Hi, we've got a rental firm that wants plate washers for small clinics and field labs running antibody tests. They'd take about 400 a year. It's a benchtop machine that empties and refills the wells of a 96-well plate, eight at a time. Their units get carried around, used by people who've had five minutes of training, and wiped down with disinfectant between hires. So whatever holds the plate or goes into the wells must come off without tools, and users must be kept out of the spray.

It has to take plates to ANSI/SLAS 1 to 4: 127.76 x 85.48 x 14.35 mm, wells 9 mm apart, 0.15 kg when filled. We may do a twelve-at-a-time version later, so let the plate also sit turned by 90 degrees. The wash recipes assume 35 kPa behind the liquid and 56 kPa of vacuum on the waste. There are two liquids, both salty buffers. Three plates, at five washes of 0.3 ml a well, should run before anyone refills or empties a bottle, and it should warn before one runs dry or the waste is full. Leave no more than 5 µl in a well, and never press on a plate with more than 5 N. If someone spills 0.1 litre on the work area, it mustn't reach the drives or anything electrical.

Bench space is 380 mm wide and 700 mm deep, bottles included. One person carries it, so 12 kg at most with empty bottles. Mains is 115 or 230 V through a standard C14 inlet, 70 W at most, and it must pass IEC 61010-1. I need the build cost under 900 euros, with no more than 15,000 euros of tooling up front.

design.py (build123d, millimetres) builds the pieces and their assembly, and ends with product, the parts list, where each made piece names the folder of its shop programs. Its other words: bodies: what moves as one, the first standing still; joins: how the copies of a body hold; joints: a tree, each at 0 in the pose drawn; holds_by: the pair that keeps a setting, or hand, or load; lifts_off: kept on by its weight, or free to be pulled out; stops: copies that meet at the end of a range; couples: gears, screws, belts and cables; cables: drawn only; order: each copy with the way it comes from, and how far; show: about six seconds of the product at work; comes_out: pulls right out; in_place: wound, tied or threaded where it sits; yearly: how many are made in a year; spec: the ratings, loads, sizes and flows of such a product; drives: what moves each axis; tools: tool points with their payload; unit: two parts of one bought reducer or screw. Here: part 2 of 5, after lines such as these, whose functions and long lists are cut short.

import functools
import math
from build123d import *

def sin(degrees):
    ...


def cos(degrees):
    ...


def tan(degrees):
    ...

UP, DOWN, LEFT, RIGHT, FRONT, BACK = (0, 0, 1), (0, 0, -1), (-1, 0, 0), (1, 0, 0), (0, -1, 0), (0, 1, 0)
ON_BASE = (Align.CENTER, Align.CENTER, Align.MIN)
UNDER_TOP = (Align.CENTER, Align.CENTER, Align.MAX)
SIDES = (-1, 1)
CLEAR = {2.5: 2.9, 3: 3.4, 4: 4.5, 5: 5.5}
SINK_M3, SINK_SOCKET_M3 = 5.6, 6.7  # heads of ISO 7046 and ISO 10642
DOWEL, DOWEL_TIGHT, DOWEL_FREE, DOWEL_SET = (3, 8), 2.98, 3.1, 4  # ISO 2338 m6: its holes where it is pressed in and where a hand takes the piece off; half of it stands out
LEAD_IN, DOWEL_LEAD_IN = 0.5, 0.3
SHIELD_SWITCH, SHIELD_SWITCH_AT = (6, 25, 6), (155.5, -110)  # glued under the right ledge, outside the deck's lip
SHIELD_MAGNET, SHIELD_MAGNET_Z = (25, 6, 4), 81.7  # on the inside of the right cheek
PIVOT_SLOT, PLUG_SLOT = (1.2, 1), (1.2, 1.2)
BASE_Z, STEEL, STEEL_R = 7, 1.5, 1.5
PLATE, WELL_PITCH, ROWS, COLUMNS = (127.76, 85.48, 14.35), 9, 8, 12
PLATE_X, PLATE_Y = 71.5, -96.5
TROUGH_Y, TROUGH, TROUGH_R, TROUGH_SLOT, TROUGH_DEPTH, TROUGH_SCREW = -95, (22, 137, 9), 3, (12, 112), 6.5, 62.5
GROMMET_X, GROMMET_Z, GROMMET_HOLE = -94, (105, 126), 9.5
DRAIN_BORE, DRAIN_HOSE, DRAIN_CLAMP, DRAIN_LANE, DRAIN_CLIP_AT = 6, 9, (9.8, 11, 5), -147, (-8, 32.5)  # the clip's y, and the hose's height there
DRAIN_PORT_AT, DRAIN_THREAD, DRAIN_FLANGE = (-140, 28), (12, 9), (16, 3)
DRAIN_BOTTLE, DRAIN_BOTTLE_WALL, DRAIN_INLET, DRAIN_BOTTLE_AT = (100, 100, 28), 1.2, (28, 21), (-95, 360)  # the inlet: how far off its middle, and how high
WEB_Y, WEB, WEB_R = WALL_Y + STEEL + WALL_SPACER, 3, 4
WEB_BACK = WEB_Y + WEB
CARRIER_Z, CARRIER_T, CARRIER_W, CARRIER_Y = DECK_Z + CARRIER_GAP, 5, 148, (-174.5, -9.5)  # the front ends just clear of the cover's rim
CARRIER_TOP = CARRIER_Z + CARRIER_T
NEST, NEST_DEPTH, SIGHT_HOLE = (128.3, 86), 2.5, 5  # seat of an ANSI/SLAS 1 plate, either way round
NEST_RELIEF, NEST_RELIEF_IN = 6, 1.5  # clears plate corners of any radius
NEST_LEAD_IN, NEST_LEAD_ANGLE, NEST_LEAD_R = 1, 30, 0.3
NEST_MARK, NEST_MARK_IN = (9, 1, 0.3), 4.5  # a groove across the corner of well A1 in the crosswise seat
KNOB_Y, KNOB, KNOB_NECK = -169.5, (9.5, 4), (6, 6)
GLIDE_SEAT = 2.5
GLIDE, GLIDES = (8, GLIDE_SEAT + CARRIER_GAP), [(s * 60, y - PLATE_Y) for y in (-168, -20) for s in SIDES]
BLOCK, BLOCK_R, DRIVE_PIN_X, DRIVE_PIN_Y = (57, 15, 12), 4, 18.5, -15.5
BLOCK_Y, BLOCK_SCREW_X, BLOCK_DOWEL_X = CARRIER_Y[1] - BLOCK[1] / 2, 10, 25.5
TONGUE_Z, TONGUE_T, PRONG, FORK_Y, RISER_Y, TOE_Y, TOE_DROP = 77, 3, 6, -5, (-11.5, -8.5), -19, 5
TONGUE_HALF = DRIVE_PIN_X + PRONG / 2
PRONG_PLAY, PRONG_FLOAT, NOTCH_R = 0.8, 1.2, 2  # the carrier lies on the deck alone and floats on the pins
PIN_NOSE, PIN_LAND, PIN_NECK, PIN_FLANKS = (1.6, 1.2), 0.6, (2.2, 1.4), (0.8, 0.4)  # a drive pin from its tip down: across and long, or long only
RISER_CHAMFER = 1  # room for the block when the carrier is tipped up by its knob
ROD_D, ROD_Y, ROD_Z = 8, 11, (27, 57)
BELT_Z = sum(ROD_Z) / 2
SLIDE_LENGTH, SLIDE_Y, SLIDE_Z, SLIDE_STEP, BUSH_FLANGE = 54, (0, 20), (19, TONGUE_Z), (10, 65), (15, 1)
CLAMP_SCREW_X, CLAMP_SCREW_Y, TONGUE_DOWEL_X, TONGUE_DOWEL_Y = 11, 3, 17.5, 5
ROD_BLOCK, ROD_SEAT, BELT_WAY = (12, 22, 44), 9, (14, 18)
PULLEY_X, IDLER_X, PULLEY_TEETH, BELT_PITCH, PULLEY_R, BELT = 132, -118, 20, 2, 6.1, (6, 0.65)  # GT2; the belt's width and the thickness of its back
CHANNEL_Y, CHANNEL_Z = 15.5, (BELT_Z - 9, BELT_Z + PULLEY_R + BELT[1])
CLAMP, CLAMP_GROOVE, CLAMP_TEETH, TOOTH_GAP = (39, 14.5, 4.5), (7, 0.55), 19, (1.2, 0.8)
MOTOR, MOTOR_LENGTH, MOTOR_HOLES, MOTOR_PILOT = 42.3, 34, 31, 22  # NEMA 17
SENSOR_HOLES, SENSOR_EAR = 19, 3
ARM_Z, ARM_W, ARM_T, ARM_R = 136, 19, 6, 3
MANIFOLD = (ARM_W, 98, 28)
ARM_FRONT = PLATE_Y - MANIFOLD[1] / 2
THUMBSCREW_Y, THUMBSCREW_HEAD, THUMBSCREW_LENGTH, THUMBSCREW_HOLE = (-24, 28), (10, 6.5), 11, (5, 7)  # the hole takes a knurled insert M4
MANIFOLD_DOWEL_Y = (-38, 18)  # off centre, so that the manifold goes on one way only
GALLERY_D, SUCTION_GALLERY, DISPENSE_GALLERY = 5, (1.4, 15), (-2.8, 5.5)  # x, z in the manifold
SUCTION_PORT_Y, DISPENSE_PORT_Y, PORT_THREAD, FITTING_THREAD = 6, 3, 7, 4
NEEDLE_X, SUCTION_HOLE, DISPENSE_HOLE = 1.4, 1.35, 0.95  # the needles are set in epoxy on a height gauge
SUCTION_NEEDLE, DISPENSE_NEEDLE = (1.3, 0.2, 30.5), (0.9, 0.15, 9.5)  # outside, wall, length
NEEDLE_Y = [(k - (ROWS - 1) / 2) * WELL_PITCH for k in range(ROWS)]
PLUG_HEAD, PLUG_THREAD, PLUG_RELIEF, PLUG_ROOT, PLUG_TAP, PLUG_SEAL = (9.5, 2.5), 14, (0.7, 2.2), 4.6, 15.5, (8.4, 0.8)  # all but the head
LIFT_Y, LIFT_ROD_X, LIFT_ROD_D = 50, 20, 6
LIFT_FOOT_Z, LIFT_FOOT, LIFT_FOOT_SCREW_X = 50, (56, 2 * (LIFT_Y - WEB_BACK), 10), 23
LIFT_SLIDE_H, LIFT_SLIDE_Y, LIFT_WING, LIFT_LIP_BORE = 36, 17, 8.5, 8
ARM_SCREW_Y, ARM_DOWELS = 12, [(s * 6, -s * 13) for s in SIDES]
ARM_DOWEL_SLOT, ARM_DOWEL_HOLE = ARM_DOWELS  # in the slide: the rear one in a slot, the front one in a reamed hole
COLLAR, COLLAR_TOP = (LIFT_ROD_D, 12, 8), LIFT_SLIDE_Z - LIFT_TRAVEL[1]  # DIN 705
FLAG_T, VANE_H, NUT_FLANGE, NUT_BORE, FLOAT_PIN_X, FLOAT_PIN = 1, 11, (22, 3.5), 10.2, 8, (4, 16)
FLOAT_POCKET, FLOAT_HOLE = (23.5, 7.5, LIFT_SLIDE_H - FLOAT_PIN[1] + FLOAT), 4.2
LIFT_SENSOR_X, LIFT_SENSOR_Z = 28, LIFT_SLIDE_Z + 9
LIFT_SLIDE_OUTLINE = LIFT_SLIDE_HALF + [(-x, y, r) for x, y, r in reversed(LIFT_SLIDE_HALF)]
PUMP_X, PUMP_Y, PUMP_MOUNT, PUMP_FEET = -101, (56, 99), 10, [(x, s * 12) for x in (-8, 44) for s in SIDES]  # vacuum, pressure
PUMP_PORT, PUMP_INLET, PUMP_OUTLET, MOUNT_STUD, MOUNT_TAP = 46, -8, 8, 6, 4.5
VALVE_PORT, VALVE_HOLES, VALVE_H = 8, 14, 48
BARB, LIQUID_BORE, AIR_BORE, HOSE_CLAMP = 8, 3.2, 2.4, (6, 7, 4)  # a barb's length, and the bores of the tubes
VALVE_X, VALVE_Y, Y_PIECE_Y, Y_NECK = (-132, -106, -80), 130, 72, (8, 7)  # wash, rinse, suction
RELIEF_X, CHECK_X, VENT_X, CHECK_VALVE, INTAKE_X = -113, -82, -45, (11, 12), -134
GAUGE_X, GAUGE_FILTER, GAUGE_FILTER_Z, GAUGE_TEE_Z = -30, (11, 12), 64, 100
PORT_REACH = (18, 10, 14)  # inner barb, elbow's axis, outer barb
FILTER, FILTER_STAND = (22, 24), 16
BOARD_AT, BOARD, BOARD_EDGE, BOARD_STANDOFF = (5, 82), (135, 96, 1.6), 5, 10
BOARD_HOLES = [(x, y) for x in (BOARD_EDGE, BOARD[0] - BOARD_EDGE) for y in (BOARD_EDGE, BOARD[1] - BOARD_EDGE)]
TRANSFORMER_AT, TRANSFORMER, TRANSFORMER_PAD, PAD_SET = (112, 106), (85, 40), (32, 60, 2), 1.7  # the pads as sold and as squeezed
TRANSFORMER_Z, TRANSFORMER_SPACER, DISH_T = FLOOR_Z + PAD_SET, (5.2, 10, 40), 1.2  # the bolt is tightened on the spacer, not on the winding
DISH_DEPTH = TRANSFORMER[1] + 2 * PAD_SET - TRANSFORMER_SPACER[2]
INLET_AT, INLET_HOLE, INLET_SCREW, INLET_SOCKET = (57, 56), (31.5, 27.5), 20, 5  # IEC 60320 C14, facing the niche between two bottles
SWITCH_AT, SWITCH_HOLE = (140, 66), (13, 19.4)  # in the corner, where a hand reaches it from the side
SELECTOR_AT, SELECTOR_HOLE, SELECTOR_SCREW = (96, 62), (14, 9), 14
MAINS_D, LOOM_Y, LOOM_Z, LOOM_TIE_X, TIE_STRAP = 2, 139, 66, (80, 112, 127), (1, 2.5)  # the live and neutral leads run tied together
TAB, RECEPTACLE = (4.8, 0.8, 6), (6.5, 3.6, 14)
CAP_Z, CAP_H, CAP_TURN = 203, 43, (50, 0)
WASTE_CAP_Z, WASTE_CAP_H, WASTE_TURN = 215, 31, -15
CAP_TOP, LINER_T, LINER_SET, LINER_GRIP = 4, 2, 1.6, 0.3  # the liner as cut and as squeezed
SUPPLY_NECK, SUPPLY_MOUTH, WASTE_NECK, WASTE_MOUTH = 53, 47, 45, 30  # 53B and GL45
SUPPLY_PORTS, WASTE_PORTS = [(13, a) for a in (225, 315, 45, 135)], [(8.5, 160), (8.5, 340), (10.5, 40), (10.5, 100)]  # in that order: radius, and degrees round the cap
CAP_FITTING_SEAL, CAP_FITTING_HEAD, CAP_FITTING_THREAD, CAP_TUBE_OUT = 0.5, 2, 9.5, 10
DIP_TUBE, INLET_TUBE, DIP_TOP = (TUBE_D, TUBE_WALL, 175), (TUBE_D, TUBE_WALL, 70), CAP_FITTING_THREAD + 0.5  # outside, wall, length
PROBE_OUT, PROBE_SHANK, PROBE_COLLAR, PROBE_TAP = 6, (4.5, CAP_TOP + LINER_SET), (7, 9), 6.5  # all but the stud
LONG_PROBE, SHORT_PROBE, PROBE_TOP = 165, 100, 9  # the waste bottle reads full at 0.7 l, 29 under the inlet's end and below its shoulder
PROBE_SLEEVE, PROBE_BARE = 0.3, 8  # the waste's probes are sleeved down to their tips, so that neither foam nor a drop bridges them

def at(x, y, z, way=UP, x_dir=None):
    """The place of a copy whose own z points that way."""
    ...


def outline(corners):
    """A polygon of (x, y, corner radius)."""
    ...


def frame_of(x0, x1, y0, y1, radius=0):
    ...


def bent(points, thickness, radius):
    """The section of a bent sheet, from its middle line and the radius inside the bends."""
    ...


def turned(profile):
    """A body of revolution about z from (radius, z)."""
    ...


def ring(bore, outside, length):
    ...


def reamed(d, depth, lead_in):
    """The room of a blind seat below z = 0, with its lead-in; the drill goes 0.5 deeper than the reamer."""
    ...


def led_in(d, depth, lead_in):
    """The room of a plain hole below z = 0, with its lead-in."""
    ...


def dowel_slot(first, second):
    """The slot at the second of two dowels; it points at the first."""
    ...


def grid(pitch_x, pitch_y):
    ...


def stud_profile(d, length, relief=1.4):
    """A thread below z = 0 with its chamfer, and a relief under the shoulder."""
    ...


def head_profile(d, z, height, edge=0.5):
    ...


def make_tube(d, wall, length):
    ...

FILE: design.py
def make_trough():
    with BuildPart() as trough:
        with BuildSketch():
            RectangleRounded(*TROUGH[:2], TROUGH_R)
        extrude(amount=-TROUGH[2])
        radius = TROUGH_SLOT[0] / 2
        with BuildPart(mode=Mode.SUBTRACT):
            with BuildSketch():
                SlotOverall(TROUGH_SLOT[1], TROUGH_SLOT[0], rotation=90)
            extrude(amount=radius - TROUGH_DEPTH)
            with BuildSketch(Plane.XY.offset(radius - TROUGH_DEPTH)):
                SlotOverall(TROUGH_SLOT[1], TROUGH_SLOT[0], rotation=90)
                split(bisect_by=Plane.YZ)
            revolve(axis=Axis((0, 0, radius - TROUGH_DEPTH), BACK), revolution_arc=180)
        with GridLocations(0, 2 * TROUGH_SCREW, 1, 2):
            Hole(3 / 2)
    return trough.part


# ---------------------------------------------------------------- carrier

CARRIER_OUTLINE = frame_of(-CARRIER_W / 2, CARRIER_W / 2, CARRIER_Y[0] - PLATE_Y, CARRIER_Y[1] - PLATE_Y, 2)
NESTS = [NEST, NEST[::-1]]
NEST_RELIEFS = [place for w, h in NESTS for place in grid(w - 2 * NEST_RELIEF_IN, h - 2 * NEST_RELIEF_IN)]
NEST_LEAD_DEPTH, NEST_MARK_AT = NEST_LEAD_IN / tan(NEST_LEAD_ANGLE), (NEST_MARK_IN - NEST[1] / 2, NEST_MARK_IN - NEST[0] / 2)
DRIVE_PINS, BLOCK_SCREWS, BLOCK_DOWELS = ([(s * x, y) for s in SIDES] for x, y in ((DRIVE_PIN_X, DRIVE_PIN_Y), (BLOCK_SCREW_X, BLOCK_Y), (BLOCK_DOWEL_X, BLOCK_Y)))


def notches(front, origin):
    """The room for both prongs of the tongue from there to the back, in a piece whose y = 0 lies at origin."""
    return [frame_of(x - PRONG / 2 - PRONG_PLAY, x + PRONG / 2 + PRONG_PLAY, front - PRONG_PLAY - origin, CARRIER_Y[1] + 6 - origin, NOTCH_R) for x, _ in DRIVE_PINS]


def make_carrier():
    """About the middle of the plate; z = 0 is its top. It stands on four glides and lifts off the drive's pins for cleaning."""
    with BuildPart() as carrier:
        with BuildSketch():
            add(outline(CARRIER_OUTLINE))
            add([outline(notch) for notch in notches(TOE_Y, PLATE_Y)], mode=Mode.SUBTRACT)
        extrude(amount=-CARRIER_T)
        with BuildSketch():
            for size in NESTS:
                Rectangle(*size)
            with Locations(*NEST_RELIEFS):
                Circle(NEST_RELIEF / 2)
        extrude(amount=-NEST_DEPTH, mode=Mode.SUBTRACT)
        for size in NESTS:
            with BuildSketch(Plane.XY.offset(-NEST_LEAD_DEPTH)):
                RectangleRounded(*size, NEST_LEAD_R)
            with BuildSketch():
                RectangleRounded(*[side + 2 * NEST_LEAD_IN for side in size], NEST_LEAD_R + NEST_LEAD_IN)
            loft(ruled=True, mode=Mode.SUBTRACT)
        with BuildSketch(Plane.XY.offset(-NEST_DEPTH)):
            with Locations(NEST_MARK_AT):
                SlotOverall(*NEST_MARK[:2], rotation=-45)
        extrude(amount=-NEST_MARK[2], mode=Mode.SUBTRACT)
        with BuildSketch():
            for counts in ((COLUMNS, ROWS), (ROWS, COLUMNS)):
                with GridLocations(WELL_PITCH, WELL_PITCH, *counts):
                    Circle(SIGHT_HOLE / 2)  # one under each well
            with Locations((0, KNOB_Y - PLATE_Y)):
                Circle(3 / 2)
        extrude(amount=-CARRIER_T, mode=Mode.SUBTRACT)
        with Locations(*[(x, y - PLATE_Y) for x, y in BLOCK_DOWELS]):
            add(led_in(DOWEL_TIGHT, CARRIER_T, DOWEL_LEAD_IN), mode=Mode.SUBTRACT)
        with Locations(*[at(x, y - PLATE_Y, -CARRIER_T, DOWN) for x, y in BLOCK_SCREWS]):
            CounterSinkHole(CLEAR[3] / 2, SINK_SOCKET_M3 / 2, CARRIER_T, 90)
        with Locations(*[(x, y, -CARRIER_T) for x, y in GLIDES]):
            Cylinder(GLIDE[0] / 2, GLIDE_SEAT, align=ON_BASE, mode=Mode.SUBTRACT)
    return carrier.part


RISER_ROOF = TONGUE_Z + TONGUE_T + PRONG_FLOAT - CARRIER_TOP
TOE_ROOF = RISER_ROOF - TOE_DROP
DRAIN_D, DRAIN_Z, BLOCK_TAP = 1.5, 7, 8


def make_carrier_block():
    """About the middle of its underside. It drops over the tongue's prongs, with a hole for each pin."""
    with BuildPart() as block:
        Box(*BLOCK, align=ON_BASE)
        fillet(block.edges().filter_by(Axis.X).group_by(Axis.Z)[-1].sort_by(Axis.Y)[0], BLOCK_R)
        for front, roof in ((TOE_Y, TOE_ROOF), (RISER_Y[0], RISER_ROOF)):
            with BuildSketch():
                add([outline(notch) for notch in notches(front, BLOCK_Y)])
            extrude(amount=roof, mode=Mode.SUBTRACT)
        with Locations(*[at(x, y - BLOCK_Y, TOE_ROOF, DOWN) for x, y in DRIVE_PINS]):
            add(led_in(DOWEL_FREE, BLOCK[2], LEAD_IN), mode=Mode.SUBTRACT)
        with Locations(*[at(x, y - BLOCK_Y, DRAIN_Z, FRONT) for x, y in DRIVE_PINS]):
            Cylinder(DRAIN_D / 2, BLOCK[1], align=ON_BASE, mode=Mode.SUBTRACT)  # the pins' holes drain to the front
        with Locations(*[at(x, 0, 0, DOWN) for x, _ in BLOCK_DOWELS]):
            add(reamed(DOWEL[0], DOWEL_SET + 0.5, DOWEL_LEAD_IN), mode=Mode.SUBTRACT)
        with Locations(*[(x, 0) for x, _ in BLOCK_SCREWS]):
            Cylinder(3 / 2, BLOCK_TAP, align=ON_BASE, mode=Mode.SUBTRACT)
            Cylinder(2.5 / 2, BLOCK_TAP + 1, align=ON_BASE, mode=Mode.SUBTRACT)
    return block.part


KNOB_THREAD = 4.8
KNOB_PROFILE = [*stud_profile(3, KNOB_THREAD), (KNOB_NECK[0] / 2, 0), (KNOB_NECK[0] / 2, KNOB_NECK[1]), *head_profile(KNOB[0], KNOB_NECK[1], KNOB[1])]


def make_carrier_knob():
    return turned(KNOB_PROFILE)


GLIDE_PROFILE = [(0, 0), (GLIDE[0] / 2 - 0.3, 0), (GLIDE[0] / 2 + 0.04, 0.3), *head_profile(GLIDE[0] + 0.08, 0.3, GLIDE[1] - 0.3, 0.3)[1:]]


def make_glide():
    return turned(GLIDE_PROFILE)


CLAMP_SCREWS = [(s * CLAMP_SCREW_X, CLAMP_SCREW_Y) for s in SIDES]
TONGUE_DOWELS, TONGUE_DOWEL_SET = [(s * TONGUE_DOWEL_X, TONGUE_DOWEL_Y) for s in SIDES], DOWEL[1] - TONGUE_T
TONGUE_DOWEL_SLOT, TONGUE_DOWEL_HOLE = TONGUE_DOWELS  # in the tongue: the left one in a slot, the one by the home flag in a reamed hole
TONGUE_FORK = [(TONGUE_HALF - PRONG, FORK_Y, 3.2), (TONGUE_HALF - PRONG, TOE_Y, NOTCH_R), (TONGUE_HALF, TOE_Y, NOTCH_R)]
TONGUE_TAB = [(TONGUE_HALF, WEB_Y - 5, 1), (TONGUE_HALF - 12, WEB_Y - 5, 1), (TONGUE_HALF - 12, SLIDE_STEP[0], 3.5)]
TONGUE_OUTLINE = [*[(-x, y, r) for x, y, r in reversed(TONGUE_FORK)], *TONGUE_FORK, *TONGUE_TAB, (-TONGUE_HALF, SLIDE_STEP[0], 2)]


def make_drive_tongue():
    """Reaches through the wall's slot with two cranked prongs that carry the drive pins; its tab is the flag of the home switch."""
    with BuildPart() as tongue:
        with BuildSketch(Plane.XY.offset(TONGUE_T)):
            add(outline(TONGUE_OUTLINE))
            with Locations(*CLAMP_SCREWS):
                Circle(CLEAR[3] / 2, mode=Mode.SUBTRACT)
        extrude(amount=-TONGUE_T - TOE_DROP)
        with Locations((0, RISER_Y[0], TONGUE_T)):
            Box(2 * TONGUE_HALF, WEB_Y, TOE_DROP, align=(Align.CENTER, Align.MAX, Align.MAX), mode=Mode.SUBTRACT)
        chamfer(tongue.edges().filter_by(Axis.X).group_by(Axis.Z)[-1].group_by(Axis.Y)[0], RISER_CHAMFER)
        with Locations((0, RISER_Y[1], 0)):
            Box(2 * TONGUE_HALF, 2 * WEB_Y, TOE_DROP, align=(Align.CENTER, Align.MIN, Align.MAX), mode=Mode.SUBTRACT)
        with Locations((*TONGUE_DOWEL_HOLE, TONGUE_T)):
            add(led_in(DOWEL[0], TONGUE_T, DOWEL_LEAD_IN), mode=Mode.SUBTRACT)
        with BuildSketch(Plane.XY.offset(TONGUE_T)):
            add(dowel_slot(TONGUE_DOWEL_HOLE, TONGUE_DOWEL_SLOT))
        extrude(amount=-TONGUE_T, mode=Mode.SUBTRACT)
        chamfer(tongue.edges(Select.LAST).group_by(Axis.Z)[-1], DOWEL_LEAD_IN)
        with Locations(*[(x, y, TONGUE_T - TOE_DROP) for x, y in DRIVE_PINS]):
            add(led_in(DOWEL_TIGHT, TONGUE_T, DOWEL_LEAD_IN), mode=Mode.SUBTRACT)
    return tongue.part


PIN_HEAD = PIN_NOSE[1] + PIN_LAND
PIN_NECK_Z = (PIN_HEAD + PIN_FLANKS[0], PIN_HEAD + PIN_FLANKS[0] + PIN_NECK[1])
PIN_WAIST = [(DOWEL[0] / 2, PIN_HEAD), *[(PIN_NECK[0] / 2, z) for z in PIN_NECK_Z], (DOWEL[0] / 2, PIN_NECK_Z[1] + PIN_FLANKS[1])]
PIN_PROFILE = [(0, 0), (PIN_NOSE[0] / 2, 0), (DOWEL[0] / 2, PIN_NOSE[1]), *PIN_WAIST, *head_profile(DOWEL[0], 0, DOWEL[1], DOWEL_LEAD_IN)[1:]]


def make_drive_pin():
    """Its tip is z = 0. It bears on one short land over a neck, so that the carrier tips up on it without jamming."""
    return turned(PIN_PROFILE)


CARRIER_BUSH, LIFT_BUSH = (ROD_D, 10, 10), (LIFT_ROD_D, 12, 35)  # flanged polymer bush; LM6L, without seals, since only its weight lowers the head
BOND_GAP = 0.02  # the ball bushings are set in retaining compound


def make_carrier_slide():
    """About the middle of the rods' plane and the belt's."""
    (y0, y1), (z0, z1) = SLIDE_Y, SLIDE_Z
    section = [(y0, z0), (y1, z0), (y1, SLIDE_STEP[1]), SLIDE_STEP, (SLIDE_STEP[0], z1), (y0, z1), (y0, CHANNEL_Z[1]), (CHANNEL_Y, CHANNEL_Z[1]), (CHANNEL_Y, CHANNEL_Z[0]), (y0, CHANNEL_Z[0])]
    with BuildPart() as slide:
        with BuildSketch(Plane.YZ):
            Polygon(*[(y - ROD_Y, z - BELT_Z) for y, z in section], align=None)
            with Locations(*[(0, z - BELT_Z) for z in ROD_Z]):
                Circle(CARRIER_BUSH[1] / 2, mode=Mode.SUBTRACT)
        extrude(amount=SLIDE_LENGTH / 2, both=True)
        chamfer(slide.edges().filter_by(GeomType.CIRCLE), LEAD_IN)
        with Locations(*[(x, y - ROD_Y, z1 - BELT_Z) for x, y in TONGUE_DOWELS]):
            add(reamed(DOWEL_TIGHT, TONGUE_DOWEL_SET, DOWEL_LEAD_IN), mode=Mode.SUBTRACT)
        with Locations(*[(x, y - ROD_Y, z1 - BELT_Z) for x, y in CLAMP_SCREWS]):
            Cylinder(CLEAR[3] / 2, z1 - BELT_Z, align=UNDER_TOP, mode=Mode.SUBTRACT)
    return slide.part


def make_belt_clamp():
    """Two screws draw it up into the teeth of the belt's upper run; z = 0 is its top, y = 0 the belt's middle."""
    with BuildPart() as clamp:
        with Locations((0, SLIDE_Y[0] - ROD_Y, 0)):
            Box(*CLAMP, align=(Align.CENTER, Align.MIN, Align.MAX))
        with Locations((0, -CLAMP_GROOVE[0] / 2, 0)):
            Box(CLAMP[0], CLAMP[1], CLAMP_GROOVE[1], align=(Align.CENTER, Align.MIN, Align.MAX), mode=Mode.SUBTRACT)
        with BuildSketch(Plane.XY.offset(-CLAMP_GROOVE[1])):
            with Locations((0, 1)), GridLocations(BELT_PITCH, 0, CLAMP_TEETH, 1):
                RectangleRounded(TOOTH_GAP[0], CLAMP_GROOVE[0] + 2, 0.5)  # GT2
        extrude(amount=-TOOTH_GAP[1], mode=Mode.SUBTRACT)
        with Locations(*[(x, y - ROD_Y) for x, y in CLAMP_SCREWS]):
            Hole(3 / 2)
    return clamp.part


ROD_BLOCK_BACK = WEB_Y - ROD_Y
ROD_BLOCK_FRONT = ROD_BLOCK_BACK - ROD_BLOCK[1]
ROD_BLOCK_HALF = [(ROD_BLOCK_BACK, ROD_BLOCK[2] / 2, 1), (ROD_BLOCK_FRONT, ROD_BLOCK[2] / 2, 1), (ROD_BLOCK_FRONT, BELT_WAY[1] / 2, 1), (ROD_BLOCK_FRONT + BELT_WAY[0], BELT_WAY[1] / 2, 3.5)]
ROD_BLOCK_SECTION = ROD_BLOCK_HALF + [(y, -z, r) for y, z, r in reversed(ROD_BLOCK_HALF)]


def make_rod_block():
    """About the middle between its two seats, which open toward +x. Each cross hole takes a set screw in front and a fixing screw behind."""
    with BuildPart() as block:
        with BuildSketch(Plane.YZ):
            add(outline(ROD_BLOCK_SECTION))
        extrude(amount=ROD_BLOCK[0] / 2, both=True)
        with Locations(*[at(ROD_BLOCK[0] / 2, 0, z - BELT_Z, RIGHT) for z in ROD_Z]):
            add(reamed(ROD_D, ROD_SEAT, LEAD_IN), mode=Mode.SUBTRACT)
        with Locations(*[at(0, ROD_BLOCK_BACK, z - BELT_Z, FRONT) for z in ROD_Z]):
            Cylinder(4 / 2, ROD_BLOCK[1], align=ON_BASE, mode=Mode.SUBTRACT)
    return block.part


# ---------------------------------------------------------------- head

ARM_OUTLINE = frame_of(-ARM_W / 2, ARM_W / 2, ARM_FRONT - LIFT_Y, LIFT_SLIDE_Y, ARM_R)
ARM_SCREW_HOLE, ARM_THUMB_HOLE, ARM_EDGE = 9.5, 4.2, 0.4  # the first clears the lead screw
MANIFOLD_DOWELS = [(0, PLATE_Y + y - LIFT_Y) for y in MANIFOLD_DOWEL_Y]


def make_arm():
    """About the lead screw's axis; z = 0 is its top."""
    with BuildPart() as arm:
        with BuildSketch():
            add(outline(ARM_OUTLINE))
        extrude(amount=-ARM_T)
        chamfer(arm.edges().group_by(Axis.Z)[-1], ARM_EDGE)
        Hole(ARM_SCREW_HOLE / 2)
        with Locations(*[(0, PLATE_Y + y - LIFT_Y) for y in THUMBSCREW_Y]):
            Hole(ARM_THUMB_HOLE / 2)
        with GridLocations(0, 2 * ARM_SCREW_Y, 1, 2):
            Hole(CLEAR[4] / 2)
        with Locations(*[at(x, y, -ARM_T, DOWN) for x, y in ARM_DOWELS + MANIFOLD_DOWELS]):
            add(reamed(DOWEL_TIGHT, DOWEL_SET, DOWEL_LEAD_IN), mode=Mode.SUBTRACT)
    return arm.part


THUMBSCREW_PROFILE = [*stud_profile(4, THUMBSCREW_LENGTH), (THUMBSCREW_HEAD[0] / 2 - 0.8, 0), (THUMBSCREW_HEAD[0] / 2 - 0.8, 1.5), *head_profile(THUMBSCREW_HEAD[0], 1.5, THUMBSCREW_HEAD[1] - 1.5)]


def make_thumbscrew():
    return turned(THUMBSCREW_PROFILE)


GALLERIES = [(*SUCTION_GALLERY, SUCTION_PORT_Y), (*DISPENSE_GALLERY, DISPENSE_PORT_Y)]


def make_manifold():
    """About the middle of its underside: suction in the upper gallery, wash liquid in the lower."""
    width, length, height = MANIFOLD
    with BuildPart() as manifold:
        Box(*MANIFOLD, align=ON_BASE)
        for x, z, port_y in GALLERIES:
            with Locations(at(x, 0, z, FRONT)):
                Cylinder(GALLERY_D / 2, length, mode=Mode.SUBTRACT)
            with Locations(at(x, -length / 2, z, BACK), at(x, length / 2, z, FRONT)):
                Cylinder(6 / 2, PLUG_TAP, align=ON_BASE, mode=Mode.SUBTRACT)
                Cylinder(PLUG_SEAL[0] / 2, PLUG_SEAL[1], align=ON_BASE, mode=Mode.SUBTRACT)
            with Locations(at(-width / 2, port_y, z, RIGHT)):
                Cylinder(4.2 / 2, width / 2 + x, align=ON_BASE, mode=Mode.SUBTRACT)
                Cylinder(5 / 2, PORT_THREAD, align=ON_BASE, mode=Mode.SUBTRACT)
        for x, hole, gallery in ((NEEDLE_X, SUCTION_HOLE, SUCTION_GALLERY), (-NEEDLE_X, DISPENSE_HOLE, DISPENSE_GALLERY)):
            with Locations(*[(x, y, 0) for y in NEEDLE_Y]):
                Cylinder(hole / 2, gallery[1], align=ON_BASE, mode=Mode.SUBTRACT)
        with Locations(*[(0, y, height) for y in THUMBSCREW_Y]):
            Cylinder(THUMBSCREW_HOLE[0] / 2, THUMBSCREW_HOLE[1], align=UNDER_TOP, mode=Mode.SUBTRACT)
        with Locations(*[(0, y, height) for y in MANIFOLD_DOWEL_Y]):
            add(led_in(DOWEL_FREE, DOWEL_SET + 1, LEAD_IN), mode=Mode.SUBTRACT)
    return manifold.part


PLUG_PROFILE = [(0, -PLUG_THREAD), (PLUG_ROOT / 2, -PLUG_THREAD), (3, -PLUG_THREAD + 0.7), (3, -PLUG_RELIEF[1]), (PLUG_ROOT / 2, -PLUG_RELIEF[1]), (PLUG_ROOT / 2, -PLUG_RELIEF[0]),
                (3, -PLUG_RELIEF[0]), (3, 0), *head_profile(PLUG_HEAD[0], 0, PLUG_HEAD[1], 0.8)]


def make_gallery_plug():
    """It fills the gallery nearly to the last needle, so that little air is trapped."""
    with BuildPart() as plug:
        add(turned(PLUG_PROFILE))
        with Locations((0, 0, PLUG_HEAD[1])):
            Box(PLUG_HEAD[0], *PLUG_SLOT, align=UNDER_TOP, mode=Mode.SUBTRACT)
    return plug.part


def make_suction_needle():
    return make_tube(*SUCTION_NEEDLE)


def make_dispense_needle():
    return make_tube(*DISPENSE_NEEDLE)


ARM_SCREW_DEPTH, ARM_DOWEL_DEPTH, SENSOR_SCREW_DEPTH = 10, DOWEL_SET + 0.5, 6.5


def make_lift_slide():
    """About the lead screw's axis; z = 0 is its top. It only rests on the nut, so that the head floats when its needles touch."""
    with BuildPart() as slide:
        with BuildSketch():
            add(outline(LIFT_SLIDE_OUTLINE))
            with GridLocations(2 * LIFT_ROD_X, 0, 2, 1):
                Circle(LIFT_LIP_BORE / 2, mode=Mode.SUBTRACT)
            with GridLocations(2 * FLOAT_PIN_X, 0, 2, 1):
                Circle(FLOAT_HOLE / 2, mode=Mode.SUBTRACT)
        extrude(amount=-LIFT_SLIDE_H)
        with GridLocations(2 * LIFT_ROD_X, 0, 2, 1):
            add(led_in(*LIFT_BUSH[1:], LEAD_IN), mode=Mode.SUBTRACT)  # each bushing stops on a lip
        with Locations(at(0, 0, -LIFT_SLIDE_H, DOWN)):
            add(led_in(NUT_BORE, LIFT_SLIDE_H, DOWEL_LEAD_IN), mode=Mode.SUBTRACT)
        with Locations(ARM_DOWEL_HOLE):
            add(reamed(DOWEL[0], ARM_DOWEL_DEPTH, DOWEL_LEAD_IN), mode=Mode.SUBTRACT)
        with BuildSketch():
            add(dowel_slot(ARM_DOWEL_HOLE, ARM_DOWEL_SLOT))
        extrude(amount=-ARM_DOWEL_DEPTH, mode=Mode.SUBTRACT)
        chamfer(slide.edges(Select.LAST).group_by(Axis.Z)[-1], DOWEL_LEAD_IN)
        with BuildSketch():
            SlotOverall(*FLOAT_POCKET[:2])
        extrude(amount=-FLOAT_POCKET[2], mode=Mode.SUBTRACT)
        with Locations(*[(0, s * ARM_SCREW_Y, 0) for s in SIDES]):
            Cylinder(4 / 2, ARM_SCREW_DEPTH, align=UNDER_TOP, mode=Mode.SUBTRACT)
            Cylinder(3.3 / 2, ARM_SCREW_DEPTH + 1.5, align=UNDER_TOP, mode=Mode.SUBTRACT)
        with Locations(*[at(s * SENSOR_HOLES / 2, LIFT_SLIDE_Y, LIFT_SENSOR_Z - ARM_Z, FRONT) for s in SIDES]):
            Cylinder(3 / 2, SENSOR_SCREW_DEPTH, align=ON_BASE, mode=Mode.SUBTRACT)
            Cylinder(2.5 / 2, SENSOR_SCREW_DEPTH + 1, align=ON_BASE, mode=Mode.SUBTRACT)
    return slide.part


LIFT_FOOT_TAP, LIFT_FOOT_R, LIFT_PILOT = 9, 1, MOTOR_PILOT + 0.1


def make_lift_foot():
    """Carries the lift motor and the feet of both rods; z = 0 is its top."""
    with BuildPart() as foot:
        with BuildSketch():
            RectangleRounded(*LIFT_FOOT[:2], LIFT_FOOT_R)
            with GridLocations(MOTOR_HOLES, MOTOR_HOLES, 2, 2):
                Circle(CLEAR[3] / 2, mode=Mode.SUBTRACT)
        extrude(amount=-LIFT_FOOT[2])
        with Locations(at(0, 0, -LIFT_FOOT[2], DOWN)):
            add(led_in(LIFT_PILOT, LIFT_FOOT[2], LEAD_IN), mode=Mode.SUBTRACT)
        with GridLocations(2 * LIFT_ROD_X, 0, 2, 1):
            add(led_in(LIFT_ROD_D, LIFT_FOOT[2], LEAD_IN), mode=Mode.SUBTRACT)  # the rods stop on the motor's face
        with Locations(*[at(s * LIFT_FOOT_SCREW_X, -LIFT_FOOT[1] / 2, -LIFT_FOOT[2] / 2, BACK) for s in SIDES]):
            Cylinder(4 / 2, LIFT_FOOT_TAP, align=ON_BASE, mode=Mode.SUBTRACT)
            Cylinder(3.3 / 2, LIFT_FOOT_TAP + 1.5, align=ON_BASE, mode=Mode.SUBTRACT)
    return foot.part

def make_lift_flag():
    """Lies on the nut, with one vane for the home switch and one for the float switch."""
    vanes = [(LIFT_SENSOR_X, WEB_BACK + 4.5 - LIFT_Y), (0, LIFT_SLIDE_Y + 4.5)]
    with BuildPart() as flag:
        with BuildSketch():
            Circle(NUT_FLANGE[0] / 2 + 1)
            Polygon((0, -8), (10, vanes[0][1]), (20, vanes[0][1]), (20, vanes[0][1] + 8), (14, vanes[0][1] + 8), (6, -2), align=None)
            Polygon((-9, 0), (-3, 0), (-3, vanes[1][1] + 8), (-9, vanes[1][1] + 8), align=None)
            Circle(NUT_BORE / 2, mode=Mode.SUBTRACT)
            with GridLocations(2 * FLOAT_PIN_X, 0, 2, 1):
                Circle(3.2 / 2, mode=Mode.SUBTRACT)
        extrude(amount=FLAG_T)
        for x, y in vanes:
            with BuildSketch(Plane.XZ.offset(-y)):
                add(bent([(x - 9, FLAG_T / 2), (x, FLAG_T / 2), (x, VANE_H)], FLAG_T, FLAG_T))
            extrude(amount=-8)
    return flag.part


def make_main_board():
    with BuildPart() as board:
        with BuildSketch():
            Rectangle(*BOARD[:2], align=Align.MIN)
            with Locations(*BOARD_HOLES):
                Circle(3.2 / 2, mode=Mode.SUBTRACT)
        extrude(amount=BOARD[2])
    return board.part


def cap_holes(ports, play):
    """For two fittings M6 and the shanks of two probe heads."""
    return [(radius * cos(a), radius * sin(a), d + play) for (radius, a), d in zip(ports, (6, 6, PROBE_SHANK[0], PROBE_SHANK[0]))]


def liner(neck, ports):
    """Seals the bottle's rim and the collars of the probe heads. The fittings have a sealing ring under their heads."""
    with BuildPart() as part:
        with BuildSketch():
            Circle(neck / 2 - 0.5)
            for x, y, d in cap_holes(ports, -LINER_GRIP):
                with Locations((x, y)):
                    Circle(d / 2, mode=Mode.SUBTRACT)
        extrude(amount=LINER_T)
    return part.part


def make_supply_liner():
    return liner(SUPPLY_NECK, SUPPLY_PORTS)


def make_waste_liner():
    return liner(WASTE_NECK, WASTE_PORTS)


PROBE_END = PROBE_SHANK[1] + PROBE_COLLAR[1]
PROBE_PROFILE = [*stud_profile(3, PROBE_OUT), (PROBE_SHANK[0] / 2 - 0.2, 0), (PROBE_SHANK[0] / 2, 0.2), (PROBE_SHANK[0] / 2, PROBE_SHANK[1]),
                 *head_profile(PROBE_COLLAR[0], PROBE_SHANK[1], PROBE_COLLAR[1])]


def make_probe_head():
    """No thread passes the cap: the plain shank sets the liner's squeeze, and the terminal is clamped on its shoulder, z = 0."""
    with BuildPart() as head:
        add(turned(PROBE_PROFILE))
        with Locations((0, 0, PROBE_END)):
            Cylinder(3 / 2, PROBE_TAP, align=UNDER_TOP, mode=Mode.SUBTRACT)
            Cylinder(2.5 / 2, PROBE_TAP + 1, align=UNDER_TOP, mode=Mode.SUBTRACT)
    return head.part


def make_dip_tube():
    return make_tube(*DIP_TUBE)


def make_inlet_tube():
    """Lets the waste in far below the vacuum port, and above the highest level."""
    return make_tube(*INLET_TUBE)


# ---------------------------------------------------------------- bought units


def make_motor_stator(shaft):
    """NEMA 17; the mounting face is z = 0, the socket is toward +x."""
    with BuildPart() as stator:
        Box(MOTOR, MOTOR, MOTOR_LENGTH, align=UNDER_TOP)
        chamfer(stator.edges().filter_by(Axis.Z), 4)
        Cylinder(MOTOR_PILOT / 2, 2, align=ON_BASE)
        with Locations((MOTOR / 2 + 2.5, 0, 5 - MOTOR_LENGTH)):
            Box(5, 16, 8)
        with Locations((0, 0, 2)):
            Cylinder(shaft / 2 + 0.02, MOTOR_LENGTH + 2, align=UNDER_TOP, mode=Mode.SUBTRACT)
        with Locations((0, 0, -MOTOR_LENGTH / 2)):
            Cylinder(11.1, 20.2, mode=Mode.SUBTRACT)
        with GridLocations(MOTOR_HOLES, MOTOR_HOLES, 2, 2):
            Cylinder(3 / 2, 5.5, align=UNDER_TOP, mode=Mode.SUBTRACT)
    return stator.part


def make_motor_rotor(shaft, length, flat=0.0):
    with BuildPart() as rotor:
        with Locations((0, 0, 1 - MOTOR_LENGTH)):
            Cylinder(shaft / 2, MOTOR_LENGTH - 1 + length, align=ON_BASE)
        chamfer(rotor.edges().sort_by(Axis.Z)[-1], 0.5)
        with Locations((0, 0, -MOTOR_LENGTH / 2)):
            Cylinder(11, 20)
        if flat:
            with Locations((shaft - flat, 0, 4)):
                Box(shaft, shaft, length, align=ON_BASE, mode=Mode.SUBTRACT)
    return rotor.part


def make_lift_nut():
    """z = 0 is the top of its flange."""
    with BuildPart() as nut:
        add(turned([(4.02, -NUT_FLANGE[1]), (NUT_FLANGE[0] / 2, -NUT_FLANGE[1]), (NUT_FLANGE[0] / 2, 0), (5, 0), (5, 11), (4.5, 11.5), (4.02, 11.5)]))
        with GridLocations(2 * FLOAT_PIN_X, 0, 2, 1):
            Hole(3 / 2)
    return nut.part


def toothed_wheel(bore, hub):
    """GT2, 20 teeth, about the belt's middle."""
    with BuildPart() as wheel:
        with BuildSketch():
            Circle(PULLEY_R)
            with PolarLocations(PULLEY_R - 0.15, PULLEY_TEETH):
                Circle(0.6, mode=Mode.SUBTRACT)
        extrude(amount=3.5, both=True)
        with Locations((0, 0, 3.5)):
            Cylinder(8, 1, align=ON_BASE)
        with Locations((0, 0, -3.5)):
            Cylinder(8, 1 + hub, align=UNDER_TOP)
        Cylinder(bore / 2, 40, mode=Mode.SUBTRACT)
    return wheel.part


def make_pulley():
    with BuildPart() as pulley:
        add(toothed_wheel(5, 7))
        with Locations(at(0, 0, -8, RIGHT)):
            Cylinder(3 / 2, 8, align=ON_BASE, mode=Mode.SUBTRACT)
    return pulley.part


def make_idler_wheel():
    with BuildPart() as wheel:
        add(toothed_wheel(7.04, 0))
        Cylinder(4.52, 5.1, mode=Mode.SUBTRACT)
    return wheel.part


def make_idler_sleeve():
    return turned([(2.52, -5), (3.5, -5), (3.5, -2.5), (4.5, -2.5), (4.5, 2.5), (3.5, 2.5), (3.5, 5), (2.52, 5)])


def make_belt():
    with BuildPart() as belt:
        with BuildSketch():
            SlotCenterToCenter(PULLEY_X - IDLER_X, 2 * (PULLEY_R + BELT[1]))
            SlotCenterToCenter(PULLEY_X - IDLER_X, 2 * PULLEY_R, mode=Mode.SUBTRACT)
        extrude(amount=BELT[0] / 2, both=True)
    return belt.part


def make_rod(d, length, tapped=0):
    with BuildPart() as rod:
        Cylinder(d / 2, length, align=ON_BASE)
        chamfer(rod.edges().filter_by(GeomType.CIRCLE), 0.5)
        if tapped:
            with Locations((0, 0, length)):
                Cylinder(tapped / 2, 8, align=UNDER_TOP, mode=Mode.SUBTRACT)
    return rod.part


def make_bush(bore, outside, length):
    return turned([(bore / 2 + 0.025, 0), (outside / 2, 0), (outside / 2, length - 0.5), (outside / 2 - 0.3, length), (bore / 2 + 0.025, length)])


def make_flanged_bush():
    """The flange bears on z = 0."""
    (bore, outside, length), (flange, thickness) = CARRIER_BUSH, BUSH_FLANGE
    with BuildPart() as bush:
        add(make_bush(bore, outside, length - thickness))
        with Locations((0, 0, -thickness)):
            add(ring(bore + 0.05, flange, thickness))
    return bush.part


def make_stop_collar():
    """Its set screw lies along x."""
    with BuildPart() as collar:
        add(ring(COLLAR[0] + 0.02, *COLLAR[1:]))
        with Locations(at(0, 0, COLLAR[2] / 2, RIGHT)):
            Cylinder(4 / 2, COLLAR[1], align=ON_BASE, mode=Mode.SUBTRACT)
    return collar.part


def make_optical_switch():
    """Its seat is z = 0; the vane passes along y."""
    with BuildPart() as switch:
        with BuildSketch():
            SlotOverall(SENSOR_HOLES + 5.6, 6.4)
            with GridLocations(SENSOR_HOLES, 0, 2, 1):
                Circle(3.2 / 2, mode=Mode.SUBTRACT)
        extrude(amount=SENSOR_EAR)
        with GridLocations(8.5, 0, 2, 1):
            Box(3.5, 6.4, 10.8, align=ON_BASE)
    return switch.part


def make_shield_switch():
    """A potted reed switch; its glued face is z = 0 and its lead leaves toward +y."""
    with BuildPart() as switch:
        Box(*SHIELD_SWITCH, align=UNDER_TOP)
    return switch.part


def make_shield_magnet():
    """Its glued face is z = 0."""
    with BuildPart() as magnet:
        Box(*SHIELD_MAGNET, align=UNDER_TOP)
    return magnet.part


STEM, CREST, TIP, PASSAGE = 1.03, 1.3, 0.9, 0.75  # of a stock barb, in bores of its tube


def barb(bore, root):
    """For a tube of this bore, from z = root outward."""
    r = bore / 2
    return turned([(0, 0), (STEM * r, 0), (STEM * r, root + BARB / 2), (CREST * r, root + BARB / 2), (TIP * r, root + BARB), (0, root + BARB)])


def with_barbs(body, places, bore, root):
    """A body with barbs that start at these places and are bored through to them."""
    with BuildPart() as part:
        add(body)
        for place in places:
            with Locations(place):
                add(barb(bore, root))
        for place in places:
            with Locations(place):
                Cylinder(PASSAGE * bore / 2, root + BARB, align=ON_BASE, mode=Mode.SUBTRACT)
    return part.part


def make_pump():
    """Its foot is z = 0; the inlet and outlet point to -x."""
    with BuildPart() as pump:
        with BuildSketch():
            add(outline(frame_of(-15, 50, -18, 18, 3)))
        extrude(amount=4)
        Box(30, 36, 40, align=ON_BASE)
        with BuildSketch(Plane.XY.offset(40)):
            RectangleRounded(30, 32, 5)
        extrude(amount=11)
        with Locations(at(15, 0, 21, RIGHT)):
            Cylinder(16, 42, align=ON_BASE)
        with Locations((51, 0, 36)):
            Box(8, 10, 6, align=ON_BASE)  # terminals
        with Locations(*PUMP_FEET):
            Cylinder(3 / 2, MOUNT_STUD + 1, align=ON_BASE, mode=Mode.SUBTRACT)
    return with_barbs(pump.part, [at(-10, y, PUMP_PORT, LEFT) for y in (PUMP_INLET, PUMP_OUTLET)], AIR_BORE, 5)


def make_pump_mount():
    with BuildPart() as mount:
        Cylinder(PUMP_MOUNT / 2, PUMP_MOUNT, align=ON_BASE)
        Cylinder(3 / 2, PUMP_MOUNT + MOUNT_STUD, align=ON_BASE)
        Cylinder(3 / 2, MOUNT_TAP, align=ON_BASE, mode=Mode.SUBTRACT)
    return mount.part


def make_valve(bore):
    """Its seat is z = 0; it flows along y."""
    with BuildPart() as valve:
        with BuildSketch():
            RectangleRounded(20, 24, 2)
        extrude(amount=17)
        Cylinder(9.5, VALVE_H - 3, align=ON_BASE)
        Box(8, 6, VALVE_H, align=ON_BASE)  # terminals
        with GridLocations(VALVE_HOLES, 0, 2, 1):
            Cylinder(3 / 2, 6, align=ON_BASE, mode=Mode.SUBTRACT)
    return with_barbs(valve.part, [at(0, 0, VALVE_PORT, way) for way in (FRONT, BACK)], bore, 12)


def make_rear_port(bore):
    """A bulkhead elbow; its flange bears on z = 0 and the outer barb points to +y."""
    inner, axis, outer = PORT_REACH
    with BuildPart() as port:
        with BuildSketch():
            RegularPolygon(6, 6, major_radius=False)
        extrude(amount=3)
        Cylinder(4, inner - BARB - 1, align=UNDER_TOP)
        Box(8, 8, axis + 4, align=ON_BASE)
        with Locations(at(0, 0, axis, BACK)):
            add(barb(bore, outer - BARB))
        with Locations(at(0, 0, axis, DOWN)):
            add(barb(bore, axis + inner - BARB))
        with Locations(at(0, 0, axis, BACK), at(0, 0, axis, DOWN)):
            Cylinder(PASSAGE * bore / 2, 40, align=ON_BASE, mode=Mode.SUBTRACT)
    return port.part


def make_drain_port():
    """A straight bulkhead; its flange bears on z = 0."""
    (d, length), (flats, height) = DRAIN_THREAD, DRAIN_FLANGE
    with BuildPart() as port:
        with BuildSketch():
            RegularPolygon(flats / 2, 6, major_radius=False)
        extrude(amount=height)
        Cylinder(d / 2, length, align=UNDER_TOP)
        add(barb(DRAIN_BORE, height + 1))
        with Locations(at(0, 0, 0, DOWN)):
            add(barb(DRAIN_BORE, length + 1))
        Hole(PASSAGE * DRAIN_BORE / 2)
    return port.part


def make_drain_bottle():
    """Lies flat, under the level of the drain port; about the foot of the face with the inlet."""
    (width, length, height), wall, (inlet_x, inlet_z) = DRAIN_BOTTLE, DRAIN_BOTTLE_WALL, DRAIN_INLET
    with BuildPart() as flask:
        for inset, mode in ((0, Mode.ADD), (wall, Mode.SUBTRACT)):
            with BuildPart(mode=mode) as body:
                with BuildSketch(Plane.XY.offset(inset)):
                    add(outline(frame_of(inset - width / 2, width / 2 - inset, inset, length - inset, 10 - inset)))
                extrude(amount=height - 2 * inset)
                fillet(body.faces().filter_by(Plane.XY).edges(), 3 - inset)
        with Locations((0, length - 25, height)):
            add(turned([(0, 0), (15, 0), (15, 11), (14, 12), (0, 12)]))  # screw cap
            with Locations((0, 0, 12)):
                Hole(3 / 2, 12 + wall)  # vent, behind a membrane that shuts when wet
    return with_barbs(flask.part, [at(inlet_x, wall, inlet_z, FRONT)], DRAIN_BORE, wall + 1)


def make_head_fitting():
    with BuildPart() as fitting:
        Cylinder(3.9, 0.5, align=ON_BASE)  # captive sealing ring
        with BuildSketch(Plane.XY.offset(0.5)):
            RegularPolygon(4, 6, major_radius=False)
        extrude(amount=3.5)
        Cylinder(5 / 2, FITTING_THREAD, align=UNDER_TOP)
    return with_barbs(fitting.part, [at(0, 0, -FITTING_THREAD)], LIQUID_BORE, FITTING_THREAD + 4)


def make_tee():
    with BuildPart() as tee:
        Box(6, 6, 6)
    return with_barbs(tee.part, [at(0, 0, 0, way) for way in (LEFT, RIGHT, UP)], AIR_BORE, 3)


def make_y_piece():
    with BuildPart() as piece:
        with BuildSketch():
            Polygon((-3, -5), (3, -5), (8, 1), (8, 5), (-8, 5), (-8, 1), align=None)
        extrude(amount=3, both=True)
        with Locations(at(0, 2.5, 0, RIGHT)):
            Cylinder(1.2, 12, mode=Mode.SUBTRACT)
        with Locations(at(0, -5, 0, FRONT)):
            Cylinder(Y_NECK[0] / 2, Y_NECK[1], align=ON_BASE)
        with Locations(at(0, 2.5, 0, FRONT)):
            Cylinder(1.2, 20, align=ON_BASE, mode=Mode.SUBTRACT)
    return with_barbs(piece.part, [at(-5, 2, 0, BACK), at(5, 2, 0, BACK), at(0, -2 - Y_NECK[1], 0, FRONT)], LIQUID_BORE, 3)


def make_hose_clamp(bore, outside, width):
    """As closed on its tube; the ear points to +y."""
    with BuildPart() as clamp:
        with BuildSketch():
            Circle(outside / 2)
            RectangleRounded(3, outside / 2 + 2, 0.6, align=(Align.CENTER, Align.MIN))
            Circle(bore / 2, mode=Mode.SUBTRACT)
        extrude(amount=width / 2, both=True)
    return clamp.part


def in_line(d, length):
    """A capsule in a tube that runs along x."""
    with BuildPart() as capsule:
        with Locations(at(0, 0, 0, RIGHT)):
            Cylinder(d / 2, length)
        chamfer(capsule.edges().filter_by(GeomType.CIRCLE), d / 8)
    return with_barbs(capsule.part, [at(0, 0, 0, way) for way in (LEFT, RIGHT)], AIR_BORE, length / 2)


def make_filter():
    return in_line(*FILTER)


def make_check_valve():
    return in_line(*CHECK_VALVE)


def make_gauge_filter():
    return in_line(*GAUGE_FILTER)


def make_relief_valve():
    """It blows off through its spring housing, which points down."""
    with BuildPart() as valve:
        add(in_line(*CHECK_VALVE))
        with Locations((0, 0, -2)):
            Cylinder(4, 16, align=UNDER_TOP)
        with Locations((0, 0, -8)):
            Cylinder(1.5, 10, align=UNDER_TOP, mode=Mode.SUBTRACT)
    return valve.part


CLIP_WALL, CLIP_CATCH, CLIP_FLOOR = 1.5, 0.6, 2.5


def make_clip(d, height, width, screwed):
    """Stands on z = 0 and holds a capsule along x at that height."""
    with BuildPart() as clip:
        with BuildSketch(Plane.YZ):
            Rectangle(12, height - d / 4, align=(Align.CENTER, Align.MIN))
            with Locations((0, height)):
                Circle(d / 2 + CLIP_WALL)
                Circle(d / 2, mode=Mode.SUBTRACT)
                Rectangle(d - 2 * CLIP_CATCH, d, align=(Align.CENTER, Align.MIN), mode=Mode.SUBTRACT)
        extrude(amount=width / 2, both=True)
        if screwed:
            Cylinder(CLEAR[3] / 2, height, align=ON_BASE, mode=Mode.SUBTRACT)
            with Locations((0, 0, CLIP_FLOOR)):
                Cylinder(6.5 / 2, height, align=ON_BASE, mode=Mode.SUBTRACT)
    return clip.part


def make_transducer():
    """Stands on the board; its port points to -x."""
    with BuildPart() as transducer:
        Box(11, 11, 9, align=ON_BASE)
    return with_barbs(transducer.part, [at(0, 0, 5.5, LEFT)], AIR_BORE, 5.5)


def make_grommet():
    with BuildPart() as grommet:
        add(turned([(3.05, -2.5), (6.5, -2.5), (6.5, 0), (GROMMET_HOLE / 2, 0), (GROMMET_HOLE / 2, STEEL), (5.6, STEEL), (5.6, STEEL + 2.5), (3.05, STEEL + 2.5)]))
        ends = grommet.edges().filter_by(GeomType.CIRCLE).group_by(Axis.Z)
        fillet(ends[0], 1.5)
        fillet(ends[-1], 1.2)
    return grommet.part


def make_transformer():
    d, height = TRANSFORMER
    with BuildPart() as transformer:
        add(ring(TRANSFORMER_PAD[0], d, height))
        fillet(transformer.edges().filter_by(GeomType.CIRCLE), 5)
    return transformer.part


def make_dished_washer():
    """Its rim bears on z = 0."""
    bore, outside, _ = TRANSFORMER_PAD
    underside = [(CLEAR[5] / 2, -DISH_DEPTH), (7, -DISH_DEPTH), (bore / 2, 0), (outside / 2, 0)]
    return turned(underside + [(r, z + DISH_T) for r, z in reversed(underside)])


def coupler_face(inset):
    """Of an IEC 60320 C13 and C14 coupler, standing on end."""
    w, h, corner = 8 - inset, 12 - inset, 4.5
    return outline([(INLET_SOCKET + x, y, 0) for x, y in ((-w, -h), (w - corner, -h), (w, corner - h), (w, h - corner), (w - corner, h), (-w, h))])


COUPLER_PINS, COUPLER_PIN, COUPLER_DEPTH, CORD_EXIT = [(INLET_SOCKET + x, y) for x, y in ((-2, -7), (-2, 7), (2, 0))], (4, 2), 14, (28, 19)


def make_inlet():
    """The flange bears on z = 0."""
    with BuildPart() as inlet:
        with BuildSketch():
            RectangleRounded(INLET_HOLE[0] + 4, 2 * INLET_SCREW + 9, 4)
        extrude(amount=3)
        with BuildSketch():
            RectangleRounded(INLET_HOLE[0] - 0.6, INLET_HOLE[1] - 0.6, 2.5)
        extrude(amount=-24)
        with BuildSketch(Plane.XY.offset(3)):
            add(coupler_face(0))
        extrude(amount=-3 - COUPLER_DEPTH, mode=Mode.SUBTRACT)
        with Locations(*[(x, y, -COUPLER_DEPTH) for x, y in COUPLER_PINS]):
            Box(*COUPLER_PIN, COUPLER_DEPTH, align=ON_BASE)
        with Locations((-10, 0, 3)):
            Box(9, 26, 1, align=ON_BASE)  # fuse drawer
        with Locations((INLET_SOCKET, 0, -24)), GridLocations(0, 7, 1, 3):
            Box(*TAB, align=UNDER_TOP)
        with GridLocations(0, 2 * INLET_SCREW, 1, 2):
            Hole(CLEAR[3] / 2)
    return inlet.part


def make_mains_plug():
    """Angled, as it sits in the inlet; the cord leaves toward -y."""
    with BuildPart() as plug:
        with Locations((INLET_SOCKET, 0, 4)):
            Box(16, 26, 23, align=ON_BASE)
        fillet(plug.edges().group_by(Axis.Z)[-1] + plug.edges().filter_by(Axis.Z), 3)
        with BuildSketch(Plane.XY.offset(4)):
            add(coupler_face(0.5))
            with Locations(*COUPLER_PINS):
                Rectangle(COUPLER_PIN[0], COUPLER_PIN[1] - 0.04, mode=Mode.SUBTRACT)  # the contacts spring onto the pins
        extrude(amount=-4 - COUPLER_DEPTH)
        with Locations(at(INLET_SOCKET, 0, CORD_EXIT[1], FRONT)):
            Cone(6, 4.5, CORD_EXIT[0], align=ON_BASE)
    return plug.part


WALL_PLUG = (36, 52)


def make_wall_plug():
    """CEE 7/7; the cord enters at z = 0."""
    d, length = WALL_PLUG
    with BuildPart() as plug:
        add(turned([(0, 0), (4.5, 0), (6, 14), (d / 2 - 4, 26), (d / 2, length - 19), (d / 2, length), (0, length)]))
        with Locations((0, 0, length)), GridLocations(19, 0, 2, 1):
            Cylinder(4.8 / 2, 19, align=ON_BASE)
    return plug.part


SWITCH_TABS, SWITCH_DEPTH = (7, 8), 11 + TAB[2]


def make_mains_switch():
    """The bezel bears on z = 0; a sprung leg at each end catches behind the panel."""
    w, h = SWITCH_HOLE[0] - 0.4, SWITCH_HOLE[1] / 2
    with BuildPart() as switch:
        with BuildSketch():
            RectangleRounded(15, 21, 1)
        extrude(amount=2)
        with BuildSketch(Plane.YZ):
            Polygon((-8.3, 2), (8.3, 2), (8.3, 5), (0, 3), (-8.3, 2.5), align=None)  # rocker
        extrude(amount=5, both=True)
        Box(w, 2 * h - 4, 11, align=UNDER_TOP)
        with BuildSketch(Plane.YZ):
            Polygon((0, -11), (h - 0.3, -11), (h + 0.5, -STEEL), (h - 0.1, -STEEL), (h - 0.1, -0.3), (h - 0.9, -0.3), (h - 1.1, -10), (0, -10), align=None)
            mirror(about=Plane.YZ)
        extrude(amount=3, both=True)
        with Locations((0, 0, -11)), GridLocations(*SWITCH_TABS, 2, 2):
            Box(*TAB, align=UNDER_TOP)
    return switch.part


def make_selector():
    with BuildPart() as selector:
        Box(2 * SELECTOR_SCREW + 7, 13, 2.5, align=UNDER_TOP)
        Box(21, 13, 11, align=UNDER_TOP)
        Box(SELECTOR_HOLE[0] - 2, SELECTOR_HOLE[1] - 2, STEEL, align=ON_BASE)
        with Locations((0, 0, -11)), GridLocations(7, 7, 3, 2):
            Box(2.8, 0.8, 4, align=UNDER_TOP)
        with GridLocations(2 * SELECTOR_SCREW, 0, 2, 1):
            Hole(3 / 2)
    return selector.part


def make_level_socket():
    return turned([(0, -14), (4, -14), (4, -10), (6, -10), (6, 0), (7.5, 0), (7.5, 2), (6, 2), (6, 7), (0, 7)])


def make_level_plug():
    """Angled; the lead leaves toward +y."""
    with BuildPart() as plug:
        add(turned([(0, 7), (6, 7), (6, 2.5), (7.5, 2.5), (7.5, 9), (6.5, 9), (6.5, 18), (5, 19.5), (0, 19.5)]))
        with Locations(at(0, 0, 14, BACK)):
            Cylinder(3.8, 18, align=ON_BASE)
    return plug.part


TERMINAL_RISE, TERMINAL_REACH = 35, 10


def make_ring_terminal(d):
    with BuildPart() as terminal:
        with BuildSketch():
            Circle(d)
            Rectangle(d + 3, 3, align=(Align.MIN, Align.CENTER))
            Circle(d / 2 + 0.1, mode=Mode.SUBTRACT)
        extrude(amount=0.8)
        with Locations(at(d + 3, 0, 1.6, (cos(TERMINAL_RISE), 0, sin(TERMINAL_RISE)), BACK)):
            Cylinder(2.3, TERMINAL_REACH, align=ON_BASE)
        with Locations((d + 2.5, 0, 0)):
            Box(2, 3, 2.5, align=ON_BASE)
    return terminal.part


def make_receptacle():
    """Pushed onto a tab whose tip is z = 0; the lead leaves toward +z."""
    with BuildPart() as receptacle:
        with BuildSketch(Plane.XY.offset(-TAB[2])):
            RectangleRounded(*RECEPTACLE[:2], 1)
            Rectangle(TAB[0], TAB[1] - 0.04, mode=Mode.SUBTRACT)  # it springs onto the tab
        extrude(amount=TAB[2] + 1)
        with Locations((0, 0, 1)):
            Cylinder(RECEPTACLE[1] / 2, RECEPTACLE[2] - TAB[2] - 1, align=ON_BASE)
    return receptacle.part


def make_tie(bore):
    """As drawn tight round its bundle; the head points to +y."""
    thickness, width = TIE_STRAP
    with BuildPart() as tie:
        Cylinder(bore / 2 + thickness, width)
        with Locations((0, bore / 2 + 1.5, 0)):
            Box(4, 3, width + 1.5)
        Hole(bore / 2)
    return tie.part


def make_probe_sleeve():
    """As shrunk onto a probe's collar and rod; z = 0 is the top of the collar."""
    (collar, step), tip = PROBE_COLLAR, PROBE_TOP + SHORT_PROBE - PROBE_BARE - PROBE_SHANK[1]
    inside = [(collar / 2, 0), (collar / 2, -step), (3 / 2, -step - 4), (3 / 2, -tip)]
    return turned(inside + [(r + PROBE_SLEEVE, z) for r, z in reversed(inside)])


def bottle(radius, neck, mouth, top, shoulder_z, shoulder, wall):
    """Its shoulder curves in from shoulder_z and is so high."""
    def half(inset, end):
        with BuildSketch() as section:
            with BuildLine():
                Polyline((radius - inset, shoulder_z), (radius - inset, inset), (0, inset), (0, top), (end, top), (end, shoulder_z + shoulder - inset))
                Spline((radius - inset, shoulder_z), (end, shoulder_z + shoulder - inset), tangents=((0, 1), (-1, 0.5)), tangent_scalars=(1.1, 1.1))
            make_face()
            fillet(section.vertices().group_by(Axis.Y)[0].sort_by(Axis.X)[-1], 10 - inset)
        return section.sketch

    with BuildPart() as part:
        with BuildSketch(Plane.XZ):
            add(half(0, neck / 2))
            add(half(wall, mouth / 2), mode=Mode.SUBTRACT)
        revolve(axis=Axis.Z)
    return part.part


def make_supply_bottle():
    return bottle(45.5, SUPPLY_NECK, SUPPLY_MOUTH, CAP_Z - CAP_TOP - LINER_SET, 131, 21, 3)


def make_waste_bottle():
    return bottle(50, WASTE_NECK, WASTE_MOUTH, WASTE_CAP_Z - CAP_TOP - LINER_SET, 122, 45, 3)


def make_supply_cap():
    """z = 0 is its top."""
    with BuildPart() as cap:
        add(turned([(0, 0), (27, 0), (28.5, -1.5), (29, -17), (30.3, -18), (30.8, -CAP_H + 3), (32, -CAP_H + 2.5), (32, -CAP_H), (SUPPLY_NECK / 2, -CAP_H),
                    (SUPPLY_NECK / 2, -CAP_TOP), (0, -CAP_TOP)]))
        with Locations((0, 0, -CAP_H + 2)), PolarLocations(30.6, 18):
            Cylinder(1.4, 18, align=ON_BASE)
        add(ring(10, 14, 4))
        with PolarLocations(25, 6, 4), GridLocations(0, 6, 1, 2):
            Cone(1.5, 1.1, 2.5, align=ON_BASE)
        for x, y, d in cap_holes(SUPPLY_PORTS, 0.2):
            with Locations((x, y, 0)):
                Hole(d / 2, CAP_TOP)
    return cap.part


def make_waste_cap():
    with BuildPart() as cap:
        add(turned([(0, 0), (23.5, 0), (25, -1.5), (25.3, -WASTE_CAP_H + 6), (26.3, -WASTE_CAP_H + 5), (26.3, -WASTE_CAP_H), (WASTE_NECK / 2, -WASTE_CAP_H),
                    (WASTE_NECK / 2, -CAP_TOP), (0, -CAP_TOP)]))
        with Locations((0, 0, -WASTE_CAP_H + 4)), PolarLocations(24.9, 32):
            Cylinder(1.1, WASTE_CAP_H - 6, align=ON_BASE)
        for x, y, d in cap_holes(WASTE_PORTS, 0.2):
            with Locations((x, y, 0)):
                Hole(d / 2, CAP_TOP)
    return cap.part


def make_cap_fitting(bore, both_ends):
    """A bulkhead barb; it bears on z = 0."""
    with BuildPart() as fitting:
        Cylinder(4.4, CAP_FITTING_SEAL, align=ON_BASE)  # captive sealing ring
        with BuildSketch(Plane.XY.offset(CAP_FITTING_SEAL)):
            RegularPolygon(4.5, 6, major_radius=False)
        extrude(amount=CAP_FITTING_HEAD - CAP_FITTING_SEAL)
        Cylinder(6 / 2, CAP_FITTING_THREAD, align=UNDER_TOP)
        add(barb(bore, CAP_FITTING_HEAD))
        if both_ends:
            with Locations(at(0, 0, 0, DOWN)):
                add(barb(bore, CAP_FITTING_THREAD))
        Hole(PASSAGE * bore / 2)
    return fitting.part


def make_strainer(bore):
    """Its barb stands on z = 0."""
    return with_barbs(turned([(0, -12), (4, -12), (5, -11), (5, 0), (0, 0)]), [at(0, 0, -8)], bore, 8)


def make_microplate():
    length, width, height = PLATE
    with BuildPart() as plate:
        with BuildSketch():
            RectangleRounded(length, width, 3.2)
        extrude(amount=2.4)
        with BuildSketch():
            RectangleRounded(length - 3, width - 3, 1.7)
        extrude(amount=height)
        Box(length - 5.4, width - 5.4, height - 1.2, align=ON_BASE, mode=Mode.SUBTRACT)
        with BuildSketch(Plane.XY.offset(2.5)):
            with GridLocations(WELL_PITCH, WELL_PITCH, COLUMNS, ROWS):
                Circle(4.1)
        extrude(amount=height - 3)
        with BuildSketch(Plane.XY.offset(3.5)):
            with GridLocations(WELL_PITCH, WELL_PITCH, COLUMNS, ROWS):
                Circle(3.4)
        extrude(amount=height, mode=Mode.SUBTRACT)
    return plate.part
